Subject: New caged wall sconce

Hello,

We sell lighting to hotels and homes in North America. We need a hardwired wall sconce for halls, bedrooms and bathrooms: one bare, clear bulb inside an open metal cage that also closes over its top. It should look like aged brass. We expect to sell 20,000 a year.

The bulb is a 120 V, E26 type of up to 100 W, up to 60 mm across and 140 mm long. It needs 5 mm of air to the cage all round, and its glass must stay at least 90 mm from the wall. The owner must be able to change it with no more than an ordinary screwdriver, and with no small parts to drop. The wall switch works the light.

With everything fitted, please stay within 350 mm high, 160 mm wide and 220 mm out from the wall, and within 1.5 kg. The light must hide a ragged hole 125 mm across.

It mounts on standard outlet boxes, with 8-32 screws at 70 or 89 mm centres. The lugs can stand at any angle and the box can sit up to 6 mm behind the wall's face. The light must still hang level, with the bulb up or down as the installer likes.

People will pull on it and bump it. It should take 40 N downward at the lamp, and a 30 N knock at the top of the cage, sideways or toward the wall, without staying bent. The air is damp, but there is no spray. All exposed metal must be grounded.

The maker is a lighting factory with presses and its own plating line. It can pay for press tools at this volume. Plating and lacquering come before final assembly, though, and nothing can be welded or ground after that.

Regards

## Design

**What the wall and the hand ask for**

Two loads size the light: 40 N down at the lamp, and 30 N at the top of the cage. The cage must be tall enough for a 140 mm bulb, so the knock has a long lever. The mounting has to level the light on a box at any angle, and the cage has to come off easily but never by itself, even upside down.

**Dropping the arm below the lamp**

The simplest arm runs straight out and turns up under the lamp. The whole lamp then stands above the box: the crown is about 260 mm over the box's centre, a 30 N knock twists the mounting by 7.8 N m, and the light fills the 350 mm of height. Instead the arm leaves the plate, drops, turns through a U and rises into the lamp. The middle of the crown's bar is now 143 mm above the box's centre, and the twist falls to 30 × 143 = 4.3 N m.

The drop leg stands 64 mm from the wall: 32 for the backplate, 3 for a collar, 5 of straight tube and a 24 mm bend. The lamp's axis is at 139 mm. The 90 mm rule alone would allow 120 mm, but there the cage, 55 mm in radius, would run into the leg. At 139 mm a gap of 14.5 mm remains.

The arm is steel tube, 11 × 1.2 mm. The knock bends it most at the bottom of the U: 30 N × 287 mm = 8.6 N m on a section modulus of 82 mm³ gives 105 MPa, against a yield of 235 MPa. A brass band is brazed there as trim.

**Getting a 60 mm bulb out**

The cage has one heavy arch, 9.5 × 8 mm, four ribs and two rings of 4 mm square bar, and a small loop on the crown. Ribs as heavy as the arch would add about 0.4 kg and break the mass limit.

The widest gap between uprights is about 53 mm, so the bulb can't come out sideways. A gate would need a hinge and latch in 4 mm bar. I let the whole cage come off. Two M3 screws rise through keyhole slots in the tray into the arch's feet. The owner slackens them by two turns, twists the cage 20° and lifts it; the screws stay in the feet. Their heads sit in seats 0.8 mm deep, and two turns give 1.0 mm. If the light points down, the cage hangs in the seats and can't turn until it is pushed up.

The ribs also stand on the tray. A knock across the arch tips the cage with 30 × 196 = 5.9 N m. Over the ribs' 48 mm that pulls each screw by about 61 N. With only the arch's feet to tip on, 4 mm from the screws' line, it would be over 700 N each.

**A thin bell that carries nothing**

The bell under the tray is a cover of 0.6 mm sheet, and I keep the cage's load off it. A turned collar is brazed into the arm, and its stem runs up through the bell. On it stand a spacer tube, a washer of 37 × 3 mm, the 2 mm tray and the socket cup, all under one nut. The bell's rim stays 0.15 mm below the tray. A square on the stem keys the tray while the owner twists the cage.

**Holding an arm in 1 mm sheet**

Welding the arm to the backplate would heat and distort a visible dome, so a second collar clamps through its middle. The 40 N pull acts 107 mm in front of the dome; with about 0.9 N m from the lamp's own weight the moment is 5.2 N m. A nut on its lock washer would give a couple only 16 mm wide, or 320 N on the sheet. A dished washer 44 mm across widens it to 30 mm, or 172 N.

The nut, at 5 N m, clamps with about 2,500 N. Friction under the collar then holds about 2.6 N m, less than the 4.3 N m twist, so a 10.5 mm square in a 10.7 mm hole takes the rest.

**Any box, any angle**

One fixed bar can't level the light on tilted lugs. A crossbar takes the box screws in slots, and a swivel bar turns on it through half a turn and is locked by a screw. It carries two M4 studs 70 mm apart. They stand 5 mm past the plate's seats and can be set 5 mm further out, so 4 mm remains on a box 6 mm back. Blind ball nuts draw the 140 mm rim to the wall.

**Current, heat and ground**

The socket is porcelain. Its mouth widens to 31 mm for the neck of a household bulb. The leads run through the arm in a glass-braid sleeve. Toothed washers bite on faces kept free of lacquer, and ground wires join the arm and the crossbar to the house's ground.

**Making it at 20,000 a year**

Bell, cup and wide washer are pressed from DC01, and backplate and tray from the stronger HC300LA, for which both are shallow enough. The tools pay at this volume. A zinc backplate 2.5 mm thick would weigh about 0.35 kg against 0.17 kg. The drawn shells need generous radii, and their holes are pierced after drawing. The tray's rim is then bevelled and its screw seats are milled.

The arm is bent from the lamp's end and cut off after the last bend, because 5 mm of straight tube is too short to grip. Arch, ribs and loop are bent bar and the rings are rolled, all S235, TIG welded in a jig. Solid brass would give off zinc in the weld, so the cage is steel with a brass plate, darkened and lacquered. Collars are turned from free-cutting steel, and band and ball nuts from brass; the spacer is parted off S235 tube. The crossbar and swivel bar come off progressive dies in 2 mm galvanised S280GD.

Socket, bracket, nuts, screws, studs, lock washers, the 37 mm washer, sleeve, wire and connectors are bought.

**Order of assembly**

Weld the cage, then drill and tap its feet. Slide the band on the arm and braze it with both collars in one jig. Plate and lacquer the visible pieces. Stack bell, spacer, washer, tray and cup, tighten the nut, and lock the socket bracket on the stem with thread locker. Thread sleeve and leads and fix the socket. Add backplate, wide washer, nuts and ground lug. On site: crossbar, swivel bar levelled, splices, light, ball nuts, bulb, cage.

**Check against the brief**

- Size: met, at 314 high, 140 wide and 194 mm out, against 350, 160 and 220.
- Mass: estimated at 1.2 kg against 1.5; to be weighed. The 2 mm tray and 1 mm dome cost weight, but they carry the loads without welds.
- Hole of 125 mm: met, by the 140 mm rim.
- Bulb room: met. A 60 × 140 mm bulb has 11 mm at its side and over 6 mm at its top corners, where 5 mm is asked. Its glass is 109 mm from the wall.
- Bulb change: missed. One screwdriver is enough and the slackened screws stay in the feet, but nothing stops an owner from unscrewing them fully. They can then drop, and so can the cage of a light that points down. Before release, the screws must be made captive in the feet. Still to be worked out is a stop that leaves each screw its two turns and enough thread, and that can be fitted after lacquering with the screw already in its foot; the model doesn't have it yet. The rear screw also lies only about 9 mm to one side of the band, so a driver with a thick handle needs a 100 mm blade to reach past it.
- Boxes, setback, level, either way up: met. On a box set 6 mm back the ball nuts hold by only 4 mm of thread.
- 40 N and 30 N: to be tested. The arm has margin. DC01 may yield from 140 MPa, which would leave the tray, at an estimated 130 MPa, little and the dome, at an estimated 175 MPa, perhaps none. The same would go for the crossbar, at up to 176 MPa, and the swivel bar, at about 155 MPa, in DX51D, which guarantees no yield. These sums put the knock on the middle of the bar at the arch's crown; on top of the loop, 19 mm higher, the twist grows by 14%, and the highest stress to 176 × 1.14 = 201 MPa. So dome and tray are HC300LA and both bars S280GD, which yield at 280 MPa or more. That is 1.39 times the highest stress, a margin worth having, as these stresses are only estimates. Such sheet springs back more, so the press tools must allow for it. Between the ends of its slot, the swivel bar resists the 4.3 N m twist, or 4.9 N m from the loop, by friction alone. The torque that its two M4 screws need for this, and whether their threads in 2 mm sheet bear it, must be worked out before release.
- 100 W heat, damp air and ground: to be tested. The cage has no toothed washer and is grounded only through its feet and screws, so where these touch the tray and each other they must be kept free of lacquer too.
- Aged-brass look and wall switch: met. The visible metal is brass or brass plated, darkened and lacquered, and the light has no switch of its own.
- Plating before final assembly: met, as only screws, nuts and thread locker follow it.
- Wiring: two 2.3 mm leads fill 4.6 mm of the sleeve's 5 mm bore, so threading them round the U is slow.

design.py (build123d, millimetres) builds the pieces and their assembly, and ends with product, the parts list, where each made piece names the folder of its shop programs.

FILE: design.py
"""Caged wall sconce. The wall is y = 0, and the arm reaches toward -y."""
import math

from build123d import *


# Drawn shells. A profile is the outside of the sheet, from axis to rim: (radius, height, corner radius)
PLATE_T, BELL_T, CUP_T = 1, 0.6, 0.5
TRAY_T = 2  # the floor carries the cage
PLATE_R, PLATE_DEPTH, PLATE_Z = 70, 32, 151
PLATE_PROFILE = [(0, PLATE_DEPTH), (9.5, PLATE_DEPTH, 8), (34, 26.5, 150), (56.5, 19, 2.5), (58, 14.5, 1.6), (PLATE_R, 11, 2.5), (PLATE_R, 0)]
STUD_X = 35
SEAT_DEPTH, SEAT_R, SEAT_SLOPE, SEAT_BLEND = 24, 4.5, 38, 1.6  # dimples for the ball nuts
WASHER_D, WASHER_T = 44, 2  # the dished washer under the wall nut takes the arm's moment into the dome
BELL_Z, BELL_R, BELL_H = 65.5, 35, 30.5
BELL_GAP = 0.15  # the bell is a cover, and its rim stays clear of the tray
SPACER_D, SPACER_BORE = 16, 12.4  # in the bell, so that the nut clamps solid metal down to the collar
TRAY_WASHER = (13, 37, 3)  # (bore, diameter, thickness): it spreads the cage's moment under the tray
BELL_PROFILE = [(0, 0), (13.5, 0, 2.5), (18, 9, 25), (25, 16.5, 5), (31.5, 19, 6), (BELL_R, 26, 12), (BELL_R, BELL_H - BELL_GAP)]
TRAY_R, TRAY_H, TRAY_EDGE = 54.5, 4.2, 0.6
TRAY_BEVEL = 1.8  # inside the rim, up to its fine edge; it also leads the cage's feet in
TRAY_PROFILE = [(0, 0), (TRAY_R, 0, 3), (TRAY_R, TRAY_H)]
CUP_R, CUP_H = 19.5, 56
CUP_PROFILE = [(0, 0), (12, 0, 3), (CUP_R, 8, 14), (CUP_R, CUP_H)]
TRAY_Z = BELL_Z + BELL_H
FLOOR_Z = TRAY_Z + TRAY_T
SPACER_H = BELL_H - BELL_T - TRAY_WASHER[2]

# Arm and its trim
ARM_D, DROP, REACH, ELBOW_R = 11, 64, 139, 24
ARM_WALL = 1.2
COLLAR_D, COLLAR_H, COLLAR_ROUND = 16.5, 3, 2.2
MOUTH_D, MOUTH_DEPTH, SPIGOT_D, SPIGOT_L = 9.1, 5, 9, 4.5  # each collar is brazed into a mouth of the tube
THREAD_D, THREAD_PITCH, THREAD_HOLE, THREAD_LEAD, RUN_OUT = 10, 1, 10.3, 0.6, 1.5  # M10x1 lamp thread on both collars
WALL_END, WIRE_BORE, WIRE_LEAD = 14, 7, 0.3
KEY_FLATS, KEY_H, KEY_CORNERS = 10.5, 1.8, 14  # a square on each collar keys the backplate or the tray
KEY_HOLE, KEY_HOLE_ROUND = 10.7, 0.8
STEM_D, STEM_HOLE, STEM_KEYED = 12, 12.2, 1.4  # the lamp's collar runs on through the bell, and so far into the tray
BAND_D, BAND_L, BAND_ROUND = 14, 9, 0.5
BAND_BORE = 11.5  # the band slides round the U
BALL_D, BALL_FLAT = 10, 3.8
STUD_D, STUD_PITCH, STUD_HOLE, BALL_TAP, BALL_DRILL, BALL_POINT = 4, 0.7, 4.5, 6.3, 7.4, 140  # M4
ARM_BORE = ARM_D - 2 * ARM_WALL
U_R = (REACH - DROP) / 2
U_Z = BAND_D / 2 + U_R
BAND_Z = U_Z - (U_R + math.sqrt(U_R**2 - (BAND_L / 2) ** 2)) / 2  # centred on the curve, for an even gap
STEM_NECK = BELL_H + STEM_KEYED

# Cage. Its heights are above the tray's floor, and its radii are those of the bars' centre lines
CAGE_H, CAGE_TURN = 201, 20
RING_R, RING_BAR, RING_HEIGHTS = 53, 4, (13.5, 97.5)
ARCH_W, ARCH_T = 9.5, 8
RIB_BAR, RIB_X, RIB_BELOW = 4, 7.5, 1
LOOP_W, LOOP_T, LOOP_H = 3, 4, 15
FOOT_D, FOOT_PITCH, FOOT_TAP, FOOT_DRILL = 3, 0.5, 8.5, 10  # M3 in the arch's feet
KEY_EYE, KEY_SLOT = 10, 3.8  # the tray's keyholes
HEAD_SEAT_D, HEAD_SEAT_DEPTH = 8, 0.8  # sunk at each slot's end: a cage that hangs on slack screws can't turn
RING_BORE_R = RING_R - RING_BAR / 2
ARCH_R = math.sqrt(RING_BORE_R**2 - (ARCH_T / 2) ** 2) - ARCH_W / 2  # the uprights' corners touch the rings
ARCH_LEG = CAGE_H - ARCH_R - ARCH_W / 2
RIB_R = math.sqrt(RING_BORE_R**2 - (RIB_X + RIB_BAR / 2) ** 2) - RIB_BAR / 2
RIB_LEG = CAGE_H - RIB_BELOW - RIB_R - RIB_BAR / 2
RIB_BEND = math.degrees(math.acos(ARCH_T / 2 / (RIB_R - RIB_BAR / 2)))  # it ends against the arch's face
LOOP_LEG = LOOP_H - RIB_X - LOOP_W / 2
LOOP_Z = ARCH_LEG + math.sqrt((ARCH_R + ARCH_W / 2) ** 2 - (RIB_X - LOOP_W / 2) ** 2)

# Swivel crossbar, for an outlet box (NEMA OS 1) whose lugs stand at any angle
BAR_T, BAR_W, BAR_L, BAR_ROUND, BAR_PILOT = 2, 22, 102, 3, 4.5
BOX_LUGS, BOX_SLOT = (70, 89), 4.6  # centres on a small and a 4 in box; a single-gang box's 83 lies between
LOCK_R, GROUND_AT = 9.5, 26.5  # from the pivot to the lock screw and to the ground screw
SWIVEL_W, SWIVEL_BELOW, SWIVEL_L = 25, 15.5, 84  # the pivot lies off the middle, to leave room for the arc
SWIVEL_FLAT, SWIVEL_RISE, SWIVEL_ANGLE, SWIVEL_BEND = 17.5, 12, 60, 2  # its ends are cranked to pass over the box screws
BAR_TAPS = [(0, 0), (0, -LOCK_R), (0, GROUND_AT)]
SWIVEL_KNEE = SWIVEL_FLAT + SWIVEL_RISE / math.tan(math.radians(SWIVEL_ANGLE))

# Bought hardware. A screw is (diameter, length, head diameter, head height), a nut (diameter, flats, height)
CAGE_SCREW, BAR_SCREW, BOX_SCREW, SOCKET_SCREW = (FOOT_D, 8, 7, 1.2), (STUD_D, 6, 8, 3.1), (4.17, 19, 8.2, 2.9), (3, 6, 5.6, 2.4)
STUD_L, STUD_GRIP = 20, 5  # a stud can be set 5 further out, for a box that is set back in the wall (NEC 314.20), or 1 further in
ARM_NUT_H, WALL_NUT_H, STAR_D, STAR_T, LUG_T = 3, 5, 16, 0.6, 0.5
LUG_D, SMALL_LUG_D, LUG_TAIL, LUG_BARREL = 16, 8, 6, 3
SLEEVE_D, SLEEVE_BORE, SLEEVE_OUT = 6, 5, 1.5
LEAD_D, COIL_R, COIL_Y, COIL_PITCH, CONNECTOR_L = 2.3, 26, 8, 12, 20  # 18 AWG, 200 C leads, folded into the box
STUD, LOCK_NUT = (STUD_D, STUD_L, 8, 3.1), (STUD_D, 7, 3.2)
ARM_NUT, WALL_NUT = (THREAD_D, 14, ARM_NUT_H), (THREAD_D, 16, WALL_NUT_H)  # tightened to 3 and 5 N m

# Socket and bulb
E26_D, E26_PITCH = 26.2, 3.63  # E26 medium screw (ANSI C81.61)
BRACKET_H, BRACKET_T, HUB_H, SOCKET_D, SOCKET_H, SOCKET_FLOOR, SHELL_H, SHELL_T = 13.5, 1.5, 4, 35, 36, 7, 23, 0.5
SOCKET_MOUTH = 31  # the porcelain widens above the shell, for the neck of an A19 bulb
FIXING_Y, FIXING_GRIP = 9, 2.5  # two M3 screws, sunk in the porcelain's floor, hold it on the bracket
TERMINAL_X, TERMINAL_H, CONTACT_H, LEAF_T, LEAF_PRESS = 7, 2, 10, 0.4, 0.3
CAP_NOSE, CAP_H, GLASS_T = 6, 26, 0.6
PINCH_Z, BULB_H = 43, 131
GLASS_PROFILE = [(12.6, CAP_H), (13, 29.5, 4), (19.5, 36, 16), (29.3, 121, 23), (1.5, 126.5)]
FILAMENT_LOW, FILAMENT_HIGH, FILAMENT_HOOKS = (10, 59), (13, 107), 7  # (radius, height) of the two stars of hooks
SOCKET_Z = FLOOR_Z + CUP_T + STAR_T + ARM_NUT_H
BULB_Z = SOCKET_Z + BRACKET_H + CONTACT_H
STEM_END = SOCKET_Z + HUB_H - BELL_Z  # flush with the bracket's hub

UP = (Align.CENTER, Align.CENTER, Align.MIN)


def outline(profile):
    return FilletPolyline([row[:2] for row in profile], radius=[row[2] for row in profile[1:-1]])


def shell(profile, thickness, side=Side.LEFT):
    """A round shell of even thickness."""
    with BuildPart() as part:
        with BuildSketch(Plane.XZ):
            with BuildLine():
                outline(profile)
                offset(amount=thickness, side=side)
            make_face()
        revolve(axis=Axis.Z)
    return part.part


def turned(*corners):
    with BuildPart() as part:
        with BuildSketch(Plane.XZ):
            Polygon(*corners, align=None)
        revolve(axis=Axis.Z)
    return part.part


def tapped_hole(d, pitch, depth, drill_depth, point=118):
    """A blind thread that runs up from z = 0, with the drill's point above it."""
    r = (d - pitch) / 2
    return turned((0, 0), (d / 2, 0), (d / 2, depth), (r, depth), (r, drill_depth), (0, drill_depth + r / math.tan(math.radians(point / 2))))


def dimple(under):
    """The room in a ball nut's seat, down to a face so far under the sheet's outside."""
    floor, slope = SEAT_DEPTH - under, math.radians(SEAT_SLOPE)
    seat = SEAT_R + under * math.tan(slope / 2)
    mouth = (seat + (PLATE_DEPTH - floor) / math.tan(slope), PLATE_DEPTH)
    with BuildPart() as part:
        with BuildSketch(Plane.XZ):
            with BuildLine():
                outline([(0, floor), (seat, floor, SEAT_BLEND + under), mouth])
                Polyline(mouth, (0, PLATE_DEPTH), (0, floor))
            make_face()
        revolve(axis=Axis.Z)
    return part.part


def dome(under):
    """All that lies behind the backplate's outside, or behind a face so far under it."""
    with BuildPart() as part:
        with BuildSketch(Plane.XZ):
            with BuildLine():
                outline(PLATE_PROFILE)
                Polyline((PLATE_R, 0), (0, 0), (0, PLATE_DEPTH))
            make_face()
        revolve(axis=Axis.Z)
        if under:
            add(shell(PLATE_PROFILE, under, Side.RIGHT), mode=Mode.SUBTRACT)
        with Locations((0, -STUD_X), (0, STUD_X)):
            add(dimple(under), mode=Mode.SUBTRACT)
        fillet(part.edges(Select.NEW), SEAT_BLEND + PLATE_T - under)
    return part.part.rotate(Axis.Z, 90)


def square_hole():
    with BuildSketch() as square:
        RectangleRounded(KEY_HOLE, KEY_HOLE, KEY_HOLE_ROUND)
    return square.sketch


def make_backplate(pierced=True):
    with BuildPart() as plate:
        add(dome(0))
        add(dome(PLATE_T), mode=Mode.SUBTRACT)
        if pierced:
            extrude(square_hole(), PLATE_DEPTH, mode=Mode.SUBTRACT)
            with PolarLocations(STUD_X, 2):
                Hole(STUD_HOLE / 2)
    return plate.part


def make_wide_washer(d=WASHER_D, pierced=True):
    """It is dished to lie against the inside of the dome."""
    with BuildPart() as washer:
        add(shell(PLATE_PROFILE[:3], PLATE_T + WASHER_T, Side.RIGHT))
        add(shell(PLATE_PROFILE[:3], PLATE_T, Side.RIGHT), mode=Mode.SUBTRACT)
        Cylinder(d / 2, PLATE_DEPTH, align=UP, mode=Mode.INTERSECT)
        if pierced:
            extrude(square_hole(), PLATE_DEPTH, mode=Mode.SUBTRACT)
    return washer.part


def make_bell(pierced=True):
    with BuildPart() as bell:
        add(shell(BELL_PROFILE, BELL_T))
        if pierced:
            Hole(STEM_HOLE / 2)
    return bell.part


def make_spacer():
    with BuildPart() as spacer:
        Cylinder(SPACER_D / 2, SPACER_H, align=UP)
        Hole(SPACER_BORE / 2)
    return spacer.part


def keyhole():
    """The screw's head drops through the eye, and the slot's end stops the twist."""
    play = math.degrees((KEY_SLOT - FOOT_D) / 2 / ARCH_R)
    with BuildSketch() as key:
        SlotArc(CenterArc((0, 0), ARCH_R, 90, CAGE_TURN - play), KEY_SLOT)
        with Locations((0, ARCH_R)):
            Circle(KEY_EYE / 2)
    return key.sketch


def make_tray():
    edge = TRAY_R - TRAY_EDGE
    with BuildPart() as tray:
        add(shell(TRAY_PROFILE, TRAY_T))
        with Locations((0, 0, TRAY_H - TRAY_BEVEL)):
            Cone(edge - TRAY_BEVEL, edge, TRAY_BEVEL, align=UP, mode=Mode.SUBTRACT)
        with BuildSketch():
            add(square_hole())
            with PolarLocations(0, 2):
                add(keyhole())
        extrude(amount=TRAY_T, mode=Mode.SUBTRACT)
        with PolarLocations(ARCH_R, 2, 90 + CAGE_TURN):
            Cylinder(HEAD_SEAT_D / 2, HEAD_SEAT_DEPTH, align=UP, mode=Mode.SUBTRACT)
    return tray.part


def make_socket_cup(pierced=True):
    with BuildPart() as cup:
        add(shell(CUP_PROFILE, CUP_T))
        if pierced:
            Hole(THREAD_HOLE / 2)
    return cup.part


def arm_path(out=PLATE_DEPTH + COLLAR_H, top=BELL_Z - COLLAR_H):
    """The arm's centre line, from so far out from the wall to that height under the lamp."""
    with BuildLine(Plane.YZ) as path:
        FilletPolyline((-out, PLATE_Z), (-DROP, PLATE_Z), (-DROP, U_Z), radius=ELBOW_R)
        ThreePointArc((-DROP, U_Z), (-DROP - U_R, U_Z - U_R), (-REACH, U_Z))
        Line((-REACH, U_Z), (-REACH, top))
    return path.wire()


def mouths(path):
    """The two ends of a tube, each with its z pointing inward."""
    return Plane(path @ 0, z_dir=path % 0), Plane(path @ 1, z_dir=-(path % 1))


def bent_tube(d, bore, path):
    with BuildPart() as tube:
        with BuildSketch(mouths(path)[0]):
            Circle(d / 2)
            Circle(bore / 2, mode=Mode.SUBTRACT)
        sweep(path=path)
    return tube.part


def make_arm():
    with BuildPart() as arm:
        add(bent_tube(ARM_D, ARM_BORE, arm_path()))
        with BuildSketch(*mouths(arm_path())):
            Circle(MOUTH_D / 2)
        extrude(amount=MOUTH_DEPTH, mode=Mode.SUBTRACT)
    return arm.part


def make_collar(neck_d=KEY_CORNERS, neck=KEY_H, end=WALL_END):
    """Its seat is z = 0. Above it stand a neck that ends in a square, and the thread; below, the tube butts on it round the spigot."""
    with BuildPart() as collar:
        with Locations((0, 0, -COLLAR_H)):
            Cylinder(COLLAR_D / 2, COLLAR_H, align=UP)
        fillet(collar.edges().sort_by(Axis.Z)[0], COLLAR_ROUND)
        with Locations((0, 0, -COLLAR_H - SPIGOT_L)):
            Cylinder(SPIGOT_D / 2, SPIGOT_L, align=UP)
        Cylinder(neck_d / 2, neck, align=UP)
        with BuildSketch(Plane.XY.offset(neck)):
            Circle(COLLAR_D / 2)
            Rectangle(KEY_FLATS, KEY_FLATS, mode=Mode.SUBTRACT)
        extrude(amount=-KEY_H, mode=Mode.SUBTRACT)
        Cylinder(THREAD_D / 2, end, align=UP)
        chamfer(collar.edges().sort_by(Axis.Z)[-1], THREAD_LEAD)
        with Locations((0, 0, end)):
            CounterSinkHole(WIRE_BORE / 2, WIRE_BORE / 2 + WIRE_LEAD, counter_sink_angle=90)
    return collar.part


def make_lamp_collar():
    return make_collar(STEM_D, STEM_NECK, STEM_END)


def make_band():
    with BuildPart() as band:
        Cylinder(BAND_D / 2, BAND_L, align=UP)
        fillet(band.edges().filter_by(GeomType.CIRCLE), BAND_ROUND)
        Hole(BAND_BORE / 2)
    return band.part


def make_ball_nut():
    with BuildPart() as nut:
        with Locations((0, 0, BALL_FLAT)):
            Sphere(BALL_D / 2)
        split(bisect_by=Plane.XY)
        add(tapped_hole(STUD_D, STUD_PITCH, BALL_TAP, BALL_DRILL, BALL_POINT), mode=Mode.SUBTRACT)
    return nut.part


def bent_bar(radius, leg, width, thickness, angle=180):
    """A bar that rises from z = 0 and bends over the z axis; after half a turn it comes down again."""
    with BuildPart() as bar:
        with BuildLine(Plane.XZ):
            Line((radius, 0), (radius, leg))
            CenterArc((0, leg), radius, 0, angle)
            if angle == 180:
                Line((-radius, leg), (-radius, 0))
        with BuildSketch():
            with Locations((radius, 0)):
                Rectangle(width, thickness)
        sweep()
    return bar.part


def make_arch():
    with BuildPart() as arch:
        add(bent_bar(ARCH_R, ARCH_LEG, ARCH_W, ARCH_T))
        with PolarLocations(ARCH_R, 2):
            add(tapped_hole(FOOT_D, FOOT_PITCH, FOOT_TAP, FOOT_DRILL), mode=Mode.SUBTRACT)
    return arch.part


def make_rib():
    return bent_bar(RIB_R, RIB_LEG, RIB_BAR, RIB_BAR, RIB_BEND)


def make_loop():
    return bent_bar(RIB_X, LOOP_LEG, LOOP_W, LOOP_T)


def make_ring():
    with BuildPart() as ring:
        with BuildSketch(Plane.XZ):
            with Locations((RING_R, 0)):
                Rectangle(RING_BAR, RING_BAR)
        revolve(axis=Axis.Z)
    return ring.part


def box_slots():
    small, large = (centres / 2 for centres in BOX_LUGS)
    with BuildSketch() as slots:
        with PolarLocations((small + large) / 2, 2, 90):
            SlotCenterToCenter(large - small, BOX_SLOT)
    return slots.sketch


def make_crossbar():
    """It spans the box along y, with its back on z = 0."""
    with BuildPart() as bar:
        with BuildSketch():
            RectangleRounded(BAR_W, BAR_L, BAR_ROUND)
            add(box_slots(), mode=Mode.SUBTRACT)
        extrude(amount=BAR_T)
        with Locations(*BAR_TAPS):
            Hole(STUD_D / 2)
        with Locations((0, -GROUND_AT)):  # for the die's pilot
            Hole(BAR_PILOT / 2)
    return bar.part


def lock_slot():
    """Half a turn, so that the studs can be levelled whichever way the crossbar lies."""
    with BuildSketch() as slot:
        SlotArc(CenterArc((0, 0), LOCK_R, 180, 180), STUD_HOLE)
    return slot.sketch


def make_swivel_bar():
    """It carries the studs along x, and its middle lies on z = 0."""
    back = [(SWIVEL_FLAT, 0, SWIVEL_BEND + BAR_T), (SWIVEL_KNEE, SWIVEL_RISE, SWIVEL_BEND), (SWIVEL_L / 2, SWIVEL_RISE)]
    with BuildPart() as bar:
        with BuildSketch(Plane.XZ.offset(SWIVEL_BELOW)):
            with BuildLine():
                outline([(-x, *rest) for x, *rest in reversed(back)] + back)
                offset(amount=BAR_T, side=Side.LEFT)
            make_face()
        extrude(amount=SWIVEL_W, dir=(0, 1, 0))
        extrude(lock_slot(), BAR_T, dir=(0, 0, 1), mode=Mode.SUBTRACT)
        Hole(STUD_HOLE / 2)
        with PolarLocations(STUD_X, 2):
            Hole(STUD_D / 2)
    return bar.part


# Bought parts


def make_screw(d, length, head_d, head_h):
    with BuildPart() as screw:
        Cylinder(head_d / 2, head_h, align=UP)
        fillet(screw.edges().sort_by(Axis.Z)[-1], 0.7 * head_h)
        with Locations((0, 0, -length)):
            Cylinder(d / 2, length, align=UP)
        with BuildSketch(Plane.XY.offset(head_h)):  # cross recess
            Rectangle(d, d / 5)
            Rectangle(d / 5, d)
        extrude(amount=-head_h / 2, mode=Mode.SUBTRACT)
    return screw.part


def make_nut(d, flats, height):
    with BuildPart() as nut:
        with BuildSketch():
            RegularPolygon(flats / 2, 6, major_radius=False)
            Circle(d / 2, mode=Mode.SUBTRACT)
        extrude(amount=height)
    return nut.part


def make_washer(bore, d, thickness):
    with BuildPart() as washer:
        Cylinder(d / 2, thickness, align=UP)
        Hole(bore / 2)
    return washer.part


def make_toothed_washer():
    with BuildPart() as washer:
        with BuildSketch():
            Circle(STAR_D / 2)
            Circle(THREAD_HOLE / 2, mode=Mode.SUBTRACT)
            with PolarLocations(THREAD_HOLE / 2, 10):
                Rectangle(2.4, 1.4, mode=Mode.SUBTRACT)
        extrude(amount=STAR_T)
    return washer.part


def make_lug(hole, outside):
    """A ring terminal whose crimp barrel points along +x."""
    with BuildPart() as lug:
        with BuildSketch():
            Circle(outside / 2)
            Rectangle(outside / 2 + LUG_TAIL, LUG_BARREL, align=(Align.MIN, Align.CENTER))
            Circle(hole / 2, mode=Mode.SUBTRACT)
        extrude(amount=LUG_T)
        with BuildSketch(Plane.YZ.offset(outside / 2 + LUG_TAIL)):
            with Locations((0, LUG_BARREL / 2)):
                Circle(1.4)
                Circle(0.7, mode=Mode.SUBTRACT)
        extrude(amount=-4)
    return lug.part


def sleeve_path():
    return arm_path(PLATE_DEPTH - WALL_END - SLEEVE_OUT, BELL_Z + STEM_END + SLEEVE_OUT)


def make_sleeve():
    """It lines the arm and stands out of both mouths, so that the leads touch no steel."""
    return bent_tube(SLEEVE_D, SLEEVE_BORE, sleeve_path())


def make_connector():
    return turned((3.8, 0), (4.8, 0), (4.8, 6), (3, CONNECTOR_L), (0, CONNECTOR_L), (0, 16), (1.2, 16), (3.8, 6))


def make_socket_bracket():
    """A strap with a tapped hub and two tapped ears. A slotted key turns it by its edges."""
    ear = BRACKET_H - BRACKET_T
    with BuildPart() as bracket:
        with BuildSketch(Plane.YZ):
            Polygon((0, 0), (10, 0), (14, BRACKET_H), (5.5, BRACKET_H), (5.5, ear), (12, ear), (8.9, BRACKET_T), (0, BRACKET_T), align=None)
            mirror(about=Plane.YZ)
        extrude(amount=4, both=True)
        Cylinder(6.5, HUB_H, align=UP)
        Hole(THREAD_D / 2)
        with Locations((0, -FIXING_Y, ear), (0, FIXING_Y, ear)):
            Cylinder(SOCKET_SCREW[0] / 2, BRACKET_T, align=UP, mode=Mode.SUBTRACT)
    return bracket.part


def make_socket_body():
    with BuildPart() as body:
        Cylinder(SOCKET_D / 2, SOCKET_H, align=UP)
        fillet(body.edges().filter_by(GeomType.CIRCLE), 1)
        with Locations((0, 0, SOCKET_H)):
            CounterBoreHole(E26_D / 2 + SHELL_T, SOCKET_MOUTH / 2, SOCKET_H - SOCKET_FLOOR - SHELL_H, SOCKET_H - SOCKET_FLOOR)
        with PolarLocations(TERMINAL_X, 2):
            Hole(1.5)
        with Locations((0, -FIXING_Y, SOCKET_FLOOR), (0, FIXING_Y, SOCKET_FLOOR)):
            CounterBoreHole(1.7, 3.1, SOCKET_FLOOR - FIXING_GRIP)
    return body.part

def make_socket_terminal():
    """The rivet that takes a lead under the porcelain."""
    return turned((0, -TERMINAL_H), (2.5, -TERMINAL_H), (2.5, 0), (1.5, 0), (1.5, SOCKET_FLOOR), (0, SOCKET_FLOOR))

def make_socket_shell():
    with BuildPart() as part:
        with Locations((0, 0, SOCKET_FLOOR)):
            Cylinder(E26_D / 2 + SHELL_T, SHELL_H, align=UP)
        with Locations((0, 0, SOCKET_FLOOR + SHELL_H)):
            Hole(E26_D / 2, SHELL_H - SHELL_T)
        with BuildSketch(Plane.XY.offset(SOCKET_FLOOR)):  # window round the centre contact and the fixing screws
            Circle(E26_D / 2)
            split(bisect_by=Plane.YZ.offset(2.5 - TERMINAL_X))
        extrude(amount=SHELL_T, mode=Mode.SUBTRACT)
    return part.part


def make_socket_contact():
    root, tip = SOCKET_FLOOR + LEAF_T, CONTACT_H + LEAF_PRESS
    top = [(TERMINAL_X + 2, root), (TERMINAL_X - 2, root), (1, tip), (-2.5, tip)]
    with BuildPart() as leaf:
        with BuildSketch(Plane.XZ):
            Polygon(*top, *[(x, z - LEAF_T) for x, z in reversed(top)], align=None)
        extrude(amount=2.5, both=True)
    return leaf.part


def make_bulb_cap():
    return turned((0, 0), (4, 0), (5, 1.2), (10.5, 4), (E26_D / 2, CAP_NOSE), (E26_D / 2, CAP_H), (0, CAP_H))


def make_bulb_glass():
    crown = GLASS_PROFILE[-1][1]
    with BuildPart() as glass:
        add(shell(GLASS_PROFILE, GLASS_T))
        add(turned((0, crown - 1), (3, crown - 0.6), (1, crown + 1.5), (1, BULB_H - 0.5), (0, BULB_H)))  # the sealing tip
        split(bisect_by=Plane.XY.offset(CAP_H))
    return glass.part


def make_bulb_stem():
    with BuildPart() as stem:
        add(turned((0, CAP_H), (6, CAP_H), (6, 35), (3, PINCH_Z - 3), (3, PINCH_Z + 3), (1.5, PINCH_Z + 4), (1.5, FILAMENT_HIGH[1]), (0, FILAMENT_HIGH[1])))
        with Locations((0, 0, FILAMENT_LOW[1]), (0, 0, FILAMENT_HIGH[1])):
            Cylinder(3, 2)
    return stem.part


def make_bulb_filament():
    """A squirrel cage: from one lead-in wire it zigzags between two stars of hooks to the other."""
    stars = [FILAMENT_LOW, FILAMENT_HIGH] * FILAMENT_HOOKS + [FILAMENT_LOW]
    hooks = [Vector(r, 0, z).rotate(Axis.Z, (k + 0.5) * 360 / len(stars)) for k, (r, z) in enumerate(stars)]
    run = [Vector(0, 1.5, PINCH_Z), *hooks, Vector(0, -1.5, PINCH_Z)]
    spokes = [(hook, Vector(hook.X / 5, hook.Y / 5, hook.Z)) for hook in hooks]
    with BuildPart() as filament:
        with Locations(*hooks):
            Sphere(0.6)
        for a, b in [*zip(run, run[1:]), *spokes]:
            with Locations(Plane(a, z_dir=b - a)):
                Cylinder(0.2, (b - a).length, align=UP)
        add(make_bulb_stem(), mode=Mode.SUBTRACT)
    return filament.part


def on_wall(out, x=0, z=0):
    """A place so far out from the wall, measured from the box's centre, with its z toward the room."""
    return Location((x, -out, PLATE_Z + z), (90, 0, 0))


def on_lamp(z):
    return Location((0, -REACH, z))


FLIP = Rot(180, 0, 0)
CAGE = on_lamp(FLOOR_Z) * Rot(0, 0, CAGE_TURN - 90)
FEET = [CAGE * Pos(x, 0, HEAD_SEAT_DEPTH - TRAY_T) * FLIP for x in (ARCH_R, -ARCH_R)]
PORCELAIN = on_lamp(SOCKET_Z + BRACKET_H)
BEHIND = on_wall(PLATE_DEPTH - PLATE_T - WASHER_T) * FLIP  # on the wide washer, with z toward the wall
ARM_LUG = BEHIND * Pos(0, 0, STAR_T + WALL_NUT_H) * Rot(0, 0, -90)
BAR_LUG = on_wall(BAR_T, 0, GROUND_AT)
LIVE, NEUTRAL, GROUND, BAR_GROUND = 315, 225, 135, 45  # the angles at which the leads pass between the bars
SPLICES = [on_wall(-COIL_Y - 1.5 * COIL_PITCH) * Rot(0, 0, angle + 270) * Pos(COIL_R, CONNECTOR_L / 2) * Rot(-90, 0, 0) for angle in (LIVE, NEUTRAL, GROUND)]


def via(point, way):
    return ["frame", list(point), list(way)]


def slack(angle, splice, quarters=3):
    """A lead's free end: between the bars into the box, and round it to a connector."""
    through = [via((on_wall(2 * BAR_T) * Rot(0, 0, angle) * Pos(COIL_R, 0)).position, (0, 1, 0))]
    for k in range(quarters + 1):
        place = Plane(on_wall(-COIL_Y - k * COIL_PITCH / 4) * Rot(0, 0, angle + 90 * k) * Pos(COIL_R, 0))
        through += [via(place.origin, place.y_dir)]
    return through + [via((splice * Pos(0, 0, CONNECTOR_L / 2)).position, Plane(splice).z_dir)]


def lead(side):
    """From a terminal of the socket through the arm."""
    beside, path = Vector(side * 1.2, 0, 0), sleeve_path()
    terminal = via((side * TERMINAL_X, -REACH, SOCKET_Z + BRACKET_H - TERMINAL_H), (-side, 0, -1))
    return [terminal] + [via(beside + path @ (k / 20), -(path % (k / 20))) for k in range(20, -1, -1)]


def barrel(lug, outside):
    mouth = Plane(lug * Pos(outside / 2 + LUG_TAIL, 0, LUG_BARREL / 2))
    return via(mouth.origin, mouth.x_dir)


def thread(male, d, pitch, start, end):
    return {"male": male, "d": d, "pitch": pitch, "from": start, "to": end}


def made(folder, material, finish="antique brass", **more):
    return {"folder": folder, "material": material, "finish": finish, **more}


def bought(name, material, finish, **more):
    return {"bought": name, "material": material, "finish": finish, **more}


def put(way, travel, *copies):
    return {"put": list(copies), "from": list(way), "travel": travel}


if __name__ == "__main__":
    rib, ring, ball_nut, connector = make_rib(), make_ring(), make_ball_nut(), make_connector()
    star, arm_nut, lock_nut = make_toothed_washer(), make_nut(*ARM_NUT), make_nut(*LOCK_NUT)
    cage_screw, stud, box_screw = make_screw(*CAGE_SCREW), make_screw(*STUD), make_screw(*BOX_SCREW)
    bar_screw, socket_screw = make_screw(*BAR_SCREW), make_screw(*SOCKET_SCREW)
    assembly = Compound(children=[
        on_wall(0) * make_backplate(),  # Backplate-1
        on_wall(0) * make_wide_washer(),  # Wide washer-1
        *[on_wall(SEAT_DEPTH, x) * ball_nut for x in (-STUD_X, STUD_X)],  # Ball nut
        Location() * make_arm(),  # Arm-1
        on_wall(PLATE_DEPTH) * FLIP * make_collar(),  # Collar-1
        on_lamp(BELL_Z) * make_lamp_collar(),  # Lamp collar-1
        Location((0, -DROP - U_R + BAND_L / 2, BAND_Z), (90, 0, 0)) * make_band(),  # Band-1
        on_lamp(BELL_Z) * make_bell(),  # Bell-1
        on_lamp(BELL_Z + BELL_T) * make_spacer(),  # Spacer-1
        on_lamp(BELL_Z + BELL_T + SPACER_H) * make_washer(*TRAY_WASHER),  # Tray washer-1
        on_lamp(TRAY_Z) * make_tray(),  # Tray-1
        on_lamp(FLOOR_Z) * make_socket_cup(),  # Socket cup-1
        CAGE * make_arch(),  # Arch-1
        *[CAGE * Rot(0, 0, side) * Pos(0, x) * rib for side in (90, 270) for x in (-RIB_X, RIB_X)],  # Rib
        *[CAGE * Pos(0, 0, z) * ring for z in RING_HEIGHTS],  # Ring
        CAGE * Pos(0, 0, LOOP_Z) * make_loop(),  # Loop-1
        *[foot * cage_screw for foot in FEET],  # Cage screw
        on_lamp(FLOOR_Z + CUP_T) * star,  # Toothed washer-1
        on_lamp(FLOOR_Z + CUP_T + STAR_T) * arm_nut,  # Arm nut-1
        on_lamp(SOCKET_Z) * make_socket_bracket(),  # Socket bracket-1
        PORCELAIN * make_socket_body(),  # Socket body-1
        PORCELAIN * make_socket_shell(),  # Socket shell-1
        PORCELAIN * make_socket_contact(),  # Socket contact-1
        *[PORCELAIN * Pos(x, 0) * make_socket_terminal() for x in (TERMINAL_X, -TERMINAL_X)],  # Socket terminal
        *[PORCELAIN * Pos(0, y, FIXING_GRIP) * socket_screw for y in (FIXING_Y, -FIXING_Y)],  # Socket screw
        on_lamp(BULB_Z) * make_bulb_cap(),  # Bulb cap-1
        on_lamp(BULB_Z) * make_bulb_glass(),  # Bulb glass-1
        on_lamp(BULB_Z) * make_bulb_stem(),  # Bulb stem-1
        on_lamp(BULB_Z) * make_bulb_filament(),  # Bulb filament-1
        BEHIND * star,  # Toothed washer-2
        BEHIND * Pos(0, 0, STAR_T) * make_nut(*WALL_NUT),  # Wall nut-1
        ARM_LUG * make_lug(THREAD_HOLE, LUG_D),  # Ground lug-1
        ARM_LUG * Pos(0, 0, LUG_T) * star,  # Toothed washer-3
        ARM_LUG * Pos(0, 0, LUG_T + STAR_T) * arm_nut,  # Arm nut-2
        Location() * make_sleeve(),  # Sleeve-1
        on_wall(0) * make_crossbar(),  # Crossbar-1
        on_wall(BAR_T) * make_swivel_bar(),  # Swivel bar-1
        *[on_wall(2 * BAR_T, 0, z) * bar_screw for z in (0, -LOCK_R)],  # Swivel screw
        *[on_wall(SEAT_DEPTH + STUD_GRIP - STUD_L, x) * FLIP * stud for x in (-STUD_X, STUD_X)],  # Stud
        *[on_wall(2 * BAR_T + SWIVEL_RISE, x) * lock_nut for x in (-STUD_X, STUD_X)],  # Lock nut
        BAR_LUG * make_lug(STUD_HOLE, SMALL_LUG_D),  # Ground terminal-1
        BAR_LUG * Pos(0, 0, LUG_T) * bar_screw,  # Ground screw-1
        *[on_wall(BAR_T, 0, side * BOX_LUGS[-1] / 2) * box_screw for side in (1, -1)],  # Box screw
        *[splice * connector for splice in SPLICES],  # Twist connector
    ])

    ABOVE, BELOW, ROOM, WALL = (0, 0, 1), (0, 0, -1), (0, -1, 0), (0, 1, 0)
    ACROSS = Plane(CAGE).y_dir
    RIBS, RINGS = [f"Rib-{k}" for k in (1, 2, 3, 4)], ["Ring-1", "Ring-2"]
    SOCKET_PARTS = ["Socket body-1", "Socket shell-1", "Socket contact-1", "Socket terminal-1", "Socket terminal-2"]
    BULB_PARTS = ["Bulb cap-1", "Bulb glass-1", "Bulb stem-1", "Bulb filament-1"]
    SOCKET, BULB = "porcelain lamp holder E26, two fixing holes at 18, 250 V, 660 W", "filament lamp bulb ST17 E26, 120 V, 60 W"
    CAGE_SCREWS, SLACKENED = ["Cage screw-1", "Cage screw-2"], {"front screw": 720, "rear screw": 720}
    CAGE_LIFT, BULB_TURNS = 170, (SOCKET_FLOOR + SHELL_H - CONTACT_H - CAP_NOSE) / E26_PITCH
    CROWN = (CAGE * Pos(0, 0, CAGE_H - ARCH_W / 2)).position

    product = {
        "name": "Caged wall sconce",
        "yearly": 20000,
        "pieces": {
            "Backplate": made("backplate", "steel HC300LA"),
            "Wide washer": made("wide_washer", "steel DC01", "zinc steel"),
            "Bell": made("bell", "steel DC01"),
            "Spacer": made("spacer", "mild steel S235", "zinc steel"),
            "Tray": made("tray", "steel HC300LA"),
            "Socket cup": made("socket_cup", "steel DC01"),
            "Arm": made("arm", "mild steel S235"),
            "Collar": made("collar", "free-cutting steel 11SMnPb30", threads=[thread(True, THREAD_D, THREAD_PITCH, [0, 0, KEY_H + RUN_OUT], [0, 0, WALL_END])]),
            "Lamp collar": made("lamp_collar", "free-cutting steel 11SMnPb30", threads=[thread(True, THREAD_D, THREAD_PITCH, [0, 0, STEM_NECK + RUN_OUT], [0, 0, STEM_END])]),
            "Band": made("band", "brass C360"),
            "Ball nut": made("ball_nut", "brass C360", threads=[thread(False, STUD_D, STUD_PITCH, [0, 0, 0], [0, 0, BALL_TAP])]),
            "Arch": made("arch", "mild steel S235", threads=[thread(False, FOOT_D, FOOT_PITCH, [x, 0, 0], [x, 0, FOOT_TAP]) for x in (ARCH_R, -ARCH_R)]),
            "Rib": made("rib", "mild steel S235"),
            "Ring": made("ring", "mild steel S235"),
            "Loop": made("loop", "mild steel S235"),
            "Crossbar": made("crossbar", "galvanised steel S280GD", "zinc steel", threads=[thread(False, STUD_D, STUD_PITCH, [x, y, 0], [x, y, BAR_T]) for x, y in BAR_TAPS]),
            "Swivel bar": made("swivel_bar", "galvanised steel S280GD", "zinc steel", threads=[thread(False, STUD_D, STUD_PITCH, [x, 0, SWIVEL_RISE], [x, 0, SWIVEL_RISE + BAR_T]) for x in (-STUD_X, STUD_X)]),
            "Swivel screw": {"bought": "ISO7045 M4x6"},
            "Tray washer": bought("large or penny washer ISO7093 M12, 37 x 3, zinc steel", "steel", "zinc steel"),
            "Cage screw": bought("wafer head screw M3x8, cross recess", "steel", "antique brass", threads=[thread(True, FOOT_D, FOOT_PITCH, [0, 0, 0], [0, 0, -CAGE_SCREW[1]])]),
            "Arm nut": bought("thin panel nut M10x1, hexagon 14, 3 thick, brass", "brass", "nickel", threads=[thread(False, THREAD_D, THREAD_PITCH, [0, 0, 0], [0, 0, ARM_NUT_H])]),
            "Toothed washer": bought("toothed lock washer for M10 lamp tube, 16 x 0.6", "spring steel", "zinc steel"),
            "Wall nut": {"bought": "ISO4035 M10x1"},  # sold in fine pitch as ISO 8675
            "Socket bracket": bought("lamp holder bracket M10x1, two ears M3 at 18", "steel", "zinc steel", threads=[
                thread(False, THREAD_D, THREAD_PITCH, [0, 0, 0], [0, 0, HUB_H]),
                *[thread(False, SOCKET_SCREW[0], 0.5, [0, y, BRACKET_H - BRACKET_T], [0, y, BRACKET_H]) for y in (FIXING_Y, -FIXING_Y)]]),
            "Socket screw": {"bought": "ISO7045 M3x6"},
            "Socket body": bought(SOCKET, "porcelain", "white ceramic", grams=42),
            "Socket shell": bought(SOCKET, "brass", "brass", threads=[thread(False, E26_D, E26_PITCH, [0, 0, SOCKET_FLOOR + SHELL_T], [0, 0, SOCKET_FLOOR + SHELL_H])]),
            "Socket contact": bought(SOCKET, "phosphor bronze", "bronze", flexible=True),
            "Socket terminal": bought(SOCKET, "brass", "brass"),
            "Bulb cap": bought(BULB, "brass", "brass", grams=6, threads=[thread(True, E26_D, E26_PITCH, [0, 0, CAP_NOSE], [0, 0, CAP_H])]),
            "Bulb glass": bought(BULB, "glass", "clear", grams=22),
            "Bulb stem": bought(BULB, "glass", "clear", grams=4),
            "Bulb filament": bought(BULB, "tungsten", "copper", grams=0.2),
            "Ground lug": bought("bare ring terminal 1 mm2, M10", "copper, tinned", "tin"),
            "Ground terminal": bought("bare ring terminal 1 mm2, M4", "copper, tinned", "tin"),
            "Ground screw": {"bought": "ISO7045 M4x6", "finish": "green paint"},
            "Sleeve": bought("insulating sleeve, silicone on glass braid, 5 mm bore", "silicone", "white rubber"),
            "Stud": {"bought": "ISO7045 M4x20"},
            "Lock nut": {"bought": "ISO4032 M4"},
            "Box screw": bought("pan head screw 8-32 x 3/4 in", "steel", "zinc steel"),
            "Twist connector": bought("twist-on wire connector, 22 to 14 AWG, 600 V", "PP V0", "orange plastic", grams=1),
        },
        "bodies": {"frame": ["Crossbar-1"], "cage": ["Arch-1", "Loop-1", *RIBS, *RINGS], "front screw": ["Cage screw-1"], "rear screw": ["Cage screw-2"], "bulb": BULB_PARTS},
        "joins": [
            *[[piece, "Arch-1", "weld"] for piece in ["Loop-1", *RIBS, *RINGS]],  # TIG, in a jig; the weld at one leg also closes each ring
            *[[ring, rib, "weld"] for ring in RINGS for rib in RIBS],
            *[[collar, "Arm-1", "solder"] for collar in ("Collar-1", "Lamp collar-1")],  # silver braze by torch, in a jig that holds both seats and squares true
            ["Band-1", "Arm-1", "solder"],  # in the same jig, with a wide-gap filler
            ["Socket bracket-1", "Lamp collar-1", "glue"],  # thread locker for 200 C, so that a tight bulb can't turn the socket
        ],
        "joints": [
            *[{"name": name, "type": "screw", "on": "cage", "moves": name, "at": foot.position, "axis": BELOW, "pitch": FOOT_PITCH, "range": [0, 360 * (CAGE_SCREW[1] - TRAY_T + HEAD_SEAT_DEPTH) / FOOT_PITCH],
               "comes_out": True, "holds_by": [screw, "Tray-1"]} for name, foot, screw in zip(SLACKENED, FEET, CAGE_SCREWS)],
            {"name": "cage", "type": "turn-slide", "on": "frame", "moves": "cage", "at": CAGE.position, "axis": ABOVE, "range": {"turn": [-CAGE_TURN, 0], "slide": [0, CAGE_LIFT]},
             "after": {**SLACKENED, "cage.turn": -CAGE_TURN}, "comes_out": True, "holds_by": "hand"},  # its two screws clamp it; only once they are slack does a hand hold it
            {"name": "bulb", "type": "screw", "on": "frame", "moves": "bulb", "at": [0, -REACH, BULB_Z], "axis": ABOVE, "pitch": E26_PITCH, "range": [0, 360 * BULB_TURNS],
             "after": {**SLACKENED, "cage.turn": -CAGE_TURN, "cage.slide": CAGE_LIFT}, "comes_out": True, "holds_by": ["Socket contact-1", "Bulb cap-1"]},
        ],
        "stops": [{"joint": "cage.turn", "at": 0, "between": ["Cage screw-1", "Tray-1"]}],
        "bends": [["Socket contact-1", "Bulb cap-1"]],
        "cables": [  # the switch and the breaker are the house's
            {"d": LEAD_D, "finish": "black rubber", "through": lead(1) + slack(LIVE, SPLICES[0])},  # live, to the centre contact
            {"d": LEAD_D, "finish": "white rubber", "through": lead(-1) + slack(NEUTRAL, SPLICES[1])},  # neutral, to the shell
            {"d": LEAD_D, "finish": "green and yellow plastic", "through": [barrel(ARM_LUG, LUG_D), via((-8, -14, PLATE_Z + 40), (-1, 0, 0)), *slack(GROUND, SPLICES[2])]},  # longer than the other two, to the house's ground
            {"d": LEAD_D, "finish": "green and yellow plastic", "through": [barrel(BAR_LUG, SMALL_LUG_D), *slack(BAR_GROUND, SPLICES[2], 4)]},  # from the crossbar to the same splice
        ],
        "order": [
            {"group": "cage", "steps": [{"put": ["Arch-1"]}, put(ABOVE, 20, "Loop-1"), put(ACROSS, 30, *RIBS[:2]), put(-ACROSS, 30, *RIBS[2:]), put(BELOW, 110, "Ring-2"), put(BELOW, 30, "Ring-1")]},
            {"group": "arm", "steps": [{"put": ["Arm-1"]}, {"put": ["Band-1"], "along": "Arm-1"}, put(WALL, 20, "Collar-1"), put(ABOVE, 20, "Lamp collar-1")]},
            {"group": "fixture", "steps": [  # cage and arm are plated and lacquered first, like the loose shells
                {"put": ["@arm"]},
                *[put(ABOVE, 65, part) for part in ("Bell-1", "Spacer-1", "Tray washer-1", "Tray-1", "Socket cup-1", "Toothed washer-1", "Arm nut-1", "Socket bracket-1")],
                {"put": ["Sleeve-1"], "in_place": "threaded"}, put(ABOVE, 65, *SOCKET_PARTS), put(ABOVE, 65, "Socket screw-1", "Socket screw-2"),
                *[put(WALL, 40, part) for part in ("Backplate-1", "Wide washer-1", "Toothed washer-2", "Wall nut-1", "Ground lug-1", "Toothed washer-3", "Arm nut-2")]]},
            {"group": "swivel", "steps": [{"put": ["Swivel bar-1"]}, put(WALL, 30, "Stud-1", "Stud-2"), put(ROOM, 20, "Lock nut-1", "Lock nut-2")]},
            {"put": ["Crossbar-1"]}, put(ROOM, 10, "Ground terminal-1"), put(ROOM, 15, "Ground screw-1"), put(ROOM, 25, "Box screw-1", "Box screw-2"),
            put(ROOM, 20, "@swivel"), put(ROOM, 15, "Swivel screw-1", "Swivel screw-2"),
            put(WALL, 20, *[f"Twist connector-{k}" for k in (1, 2, 3)]),  # spliced in the room, and pushed back between the bars
            put(ROOM, 50, "@fixture"), put(ROOM, 15, "Ball nut-1", "Ball nut-2"), put(ABOVE, 40, *BULB_PARTS),
            put(ABOVE, CAGE_LIFT, "@cage"), put(BELOW, 15, *CAGE_SCREWS),
        ],
        "show": [
            {"light": True, "seconds": 2}, {"light": False, "seconds": 0.2},
            {"move": SLACKENED, "seconds": 0.4}, {"move": {"cage.turn": -CAGE_TURN}, "seconds": 0.5}, {"move": {"cage.slide": CAGE_LIFT}, "seconds": 1},
            {"move": {"cage.slide": 0}, "seconds": 1}, {"move": {"cage.turn": 0}, "seconds": 0.5}, {"move": dict.fromkeys(SLACKENED, 0), "seconds": 0.4},
            {"light": True, "seconds": 1},
        ],
        "carries": [{"on": ["Tray-1"], "newtons": 40}],
        "stands": False,
        "mounted": ["Crossbar-1", "Box screw-1", "Box screw-2"],  # the backplate hangs on the studs, with its rim against the wall
        "spec": {
            "volts": 120, "watts": 100, "size": [140, None, 311], "grams": 1000,
            "mates": [["Crossbar-1", f"holes {centres}"] for centres in BOX_LUGS],
            "loads": [{"on": "Arch-1", "newtons": 30, "way": way, "at": CROWN} for way in (ACROSS, WALL)],  # a knock on the crown
        },
    }
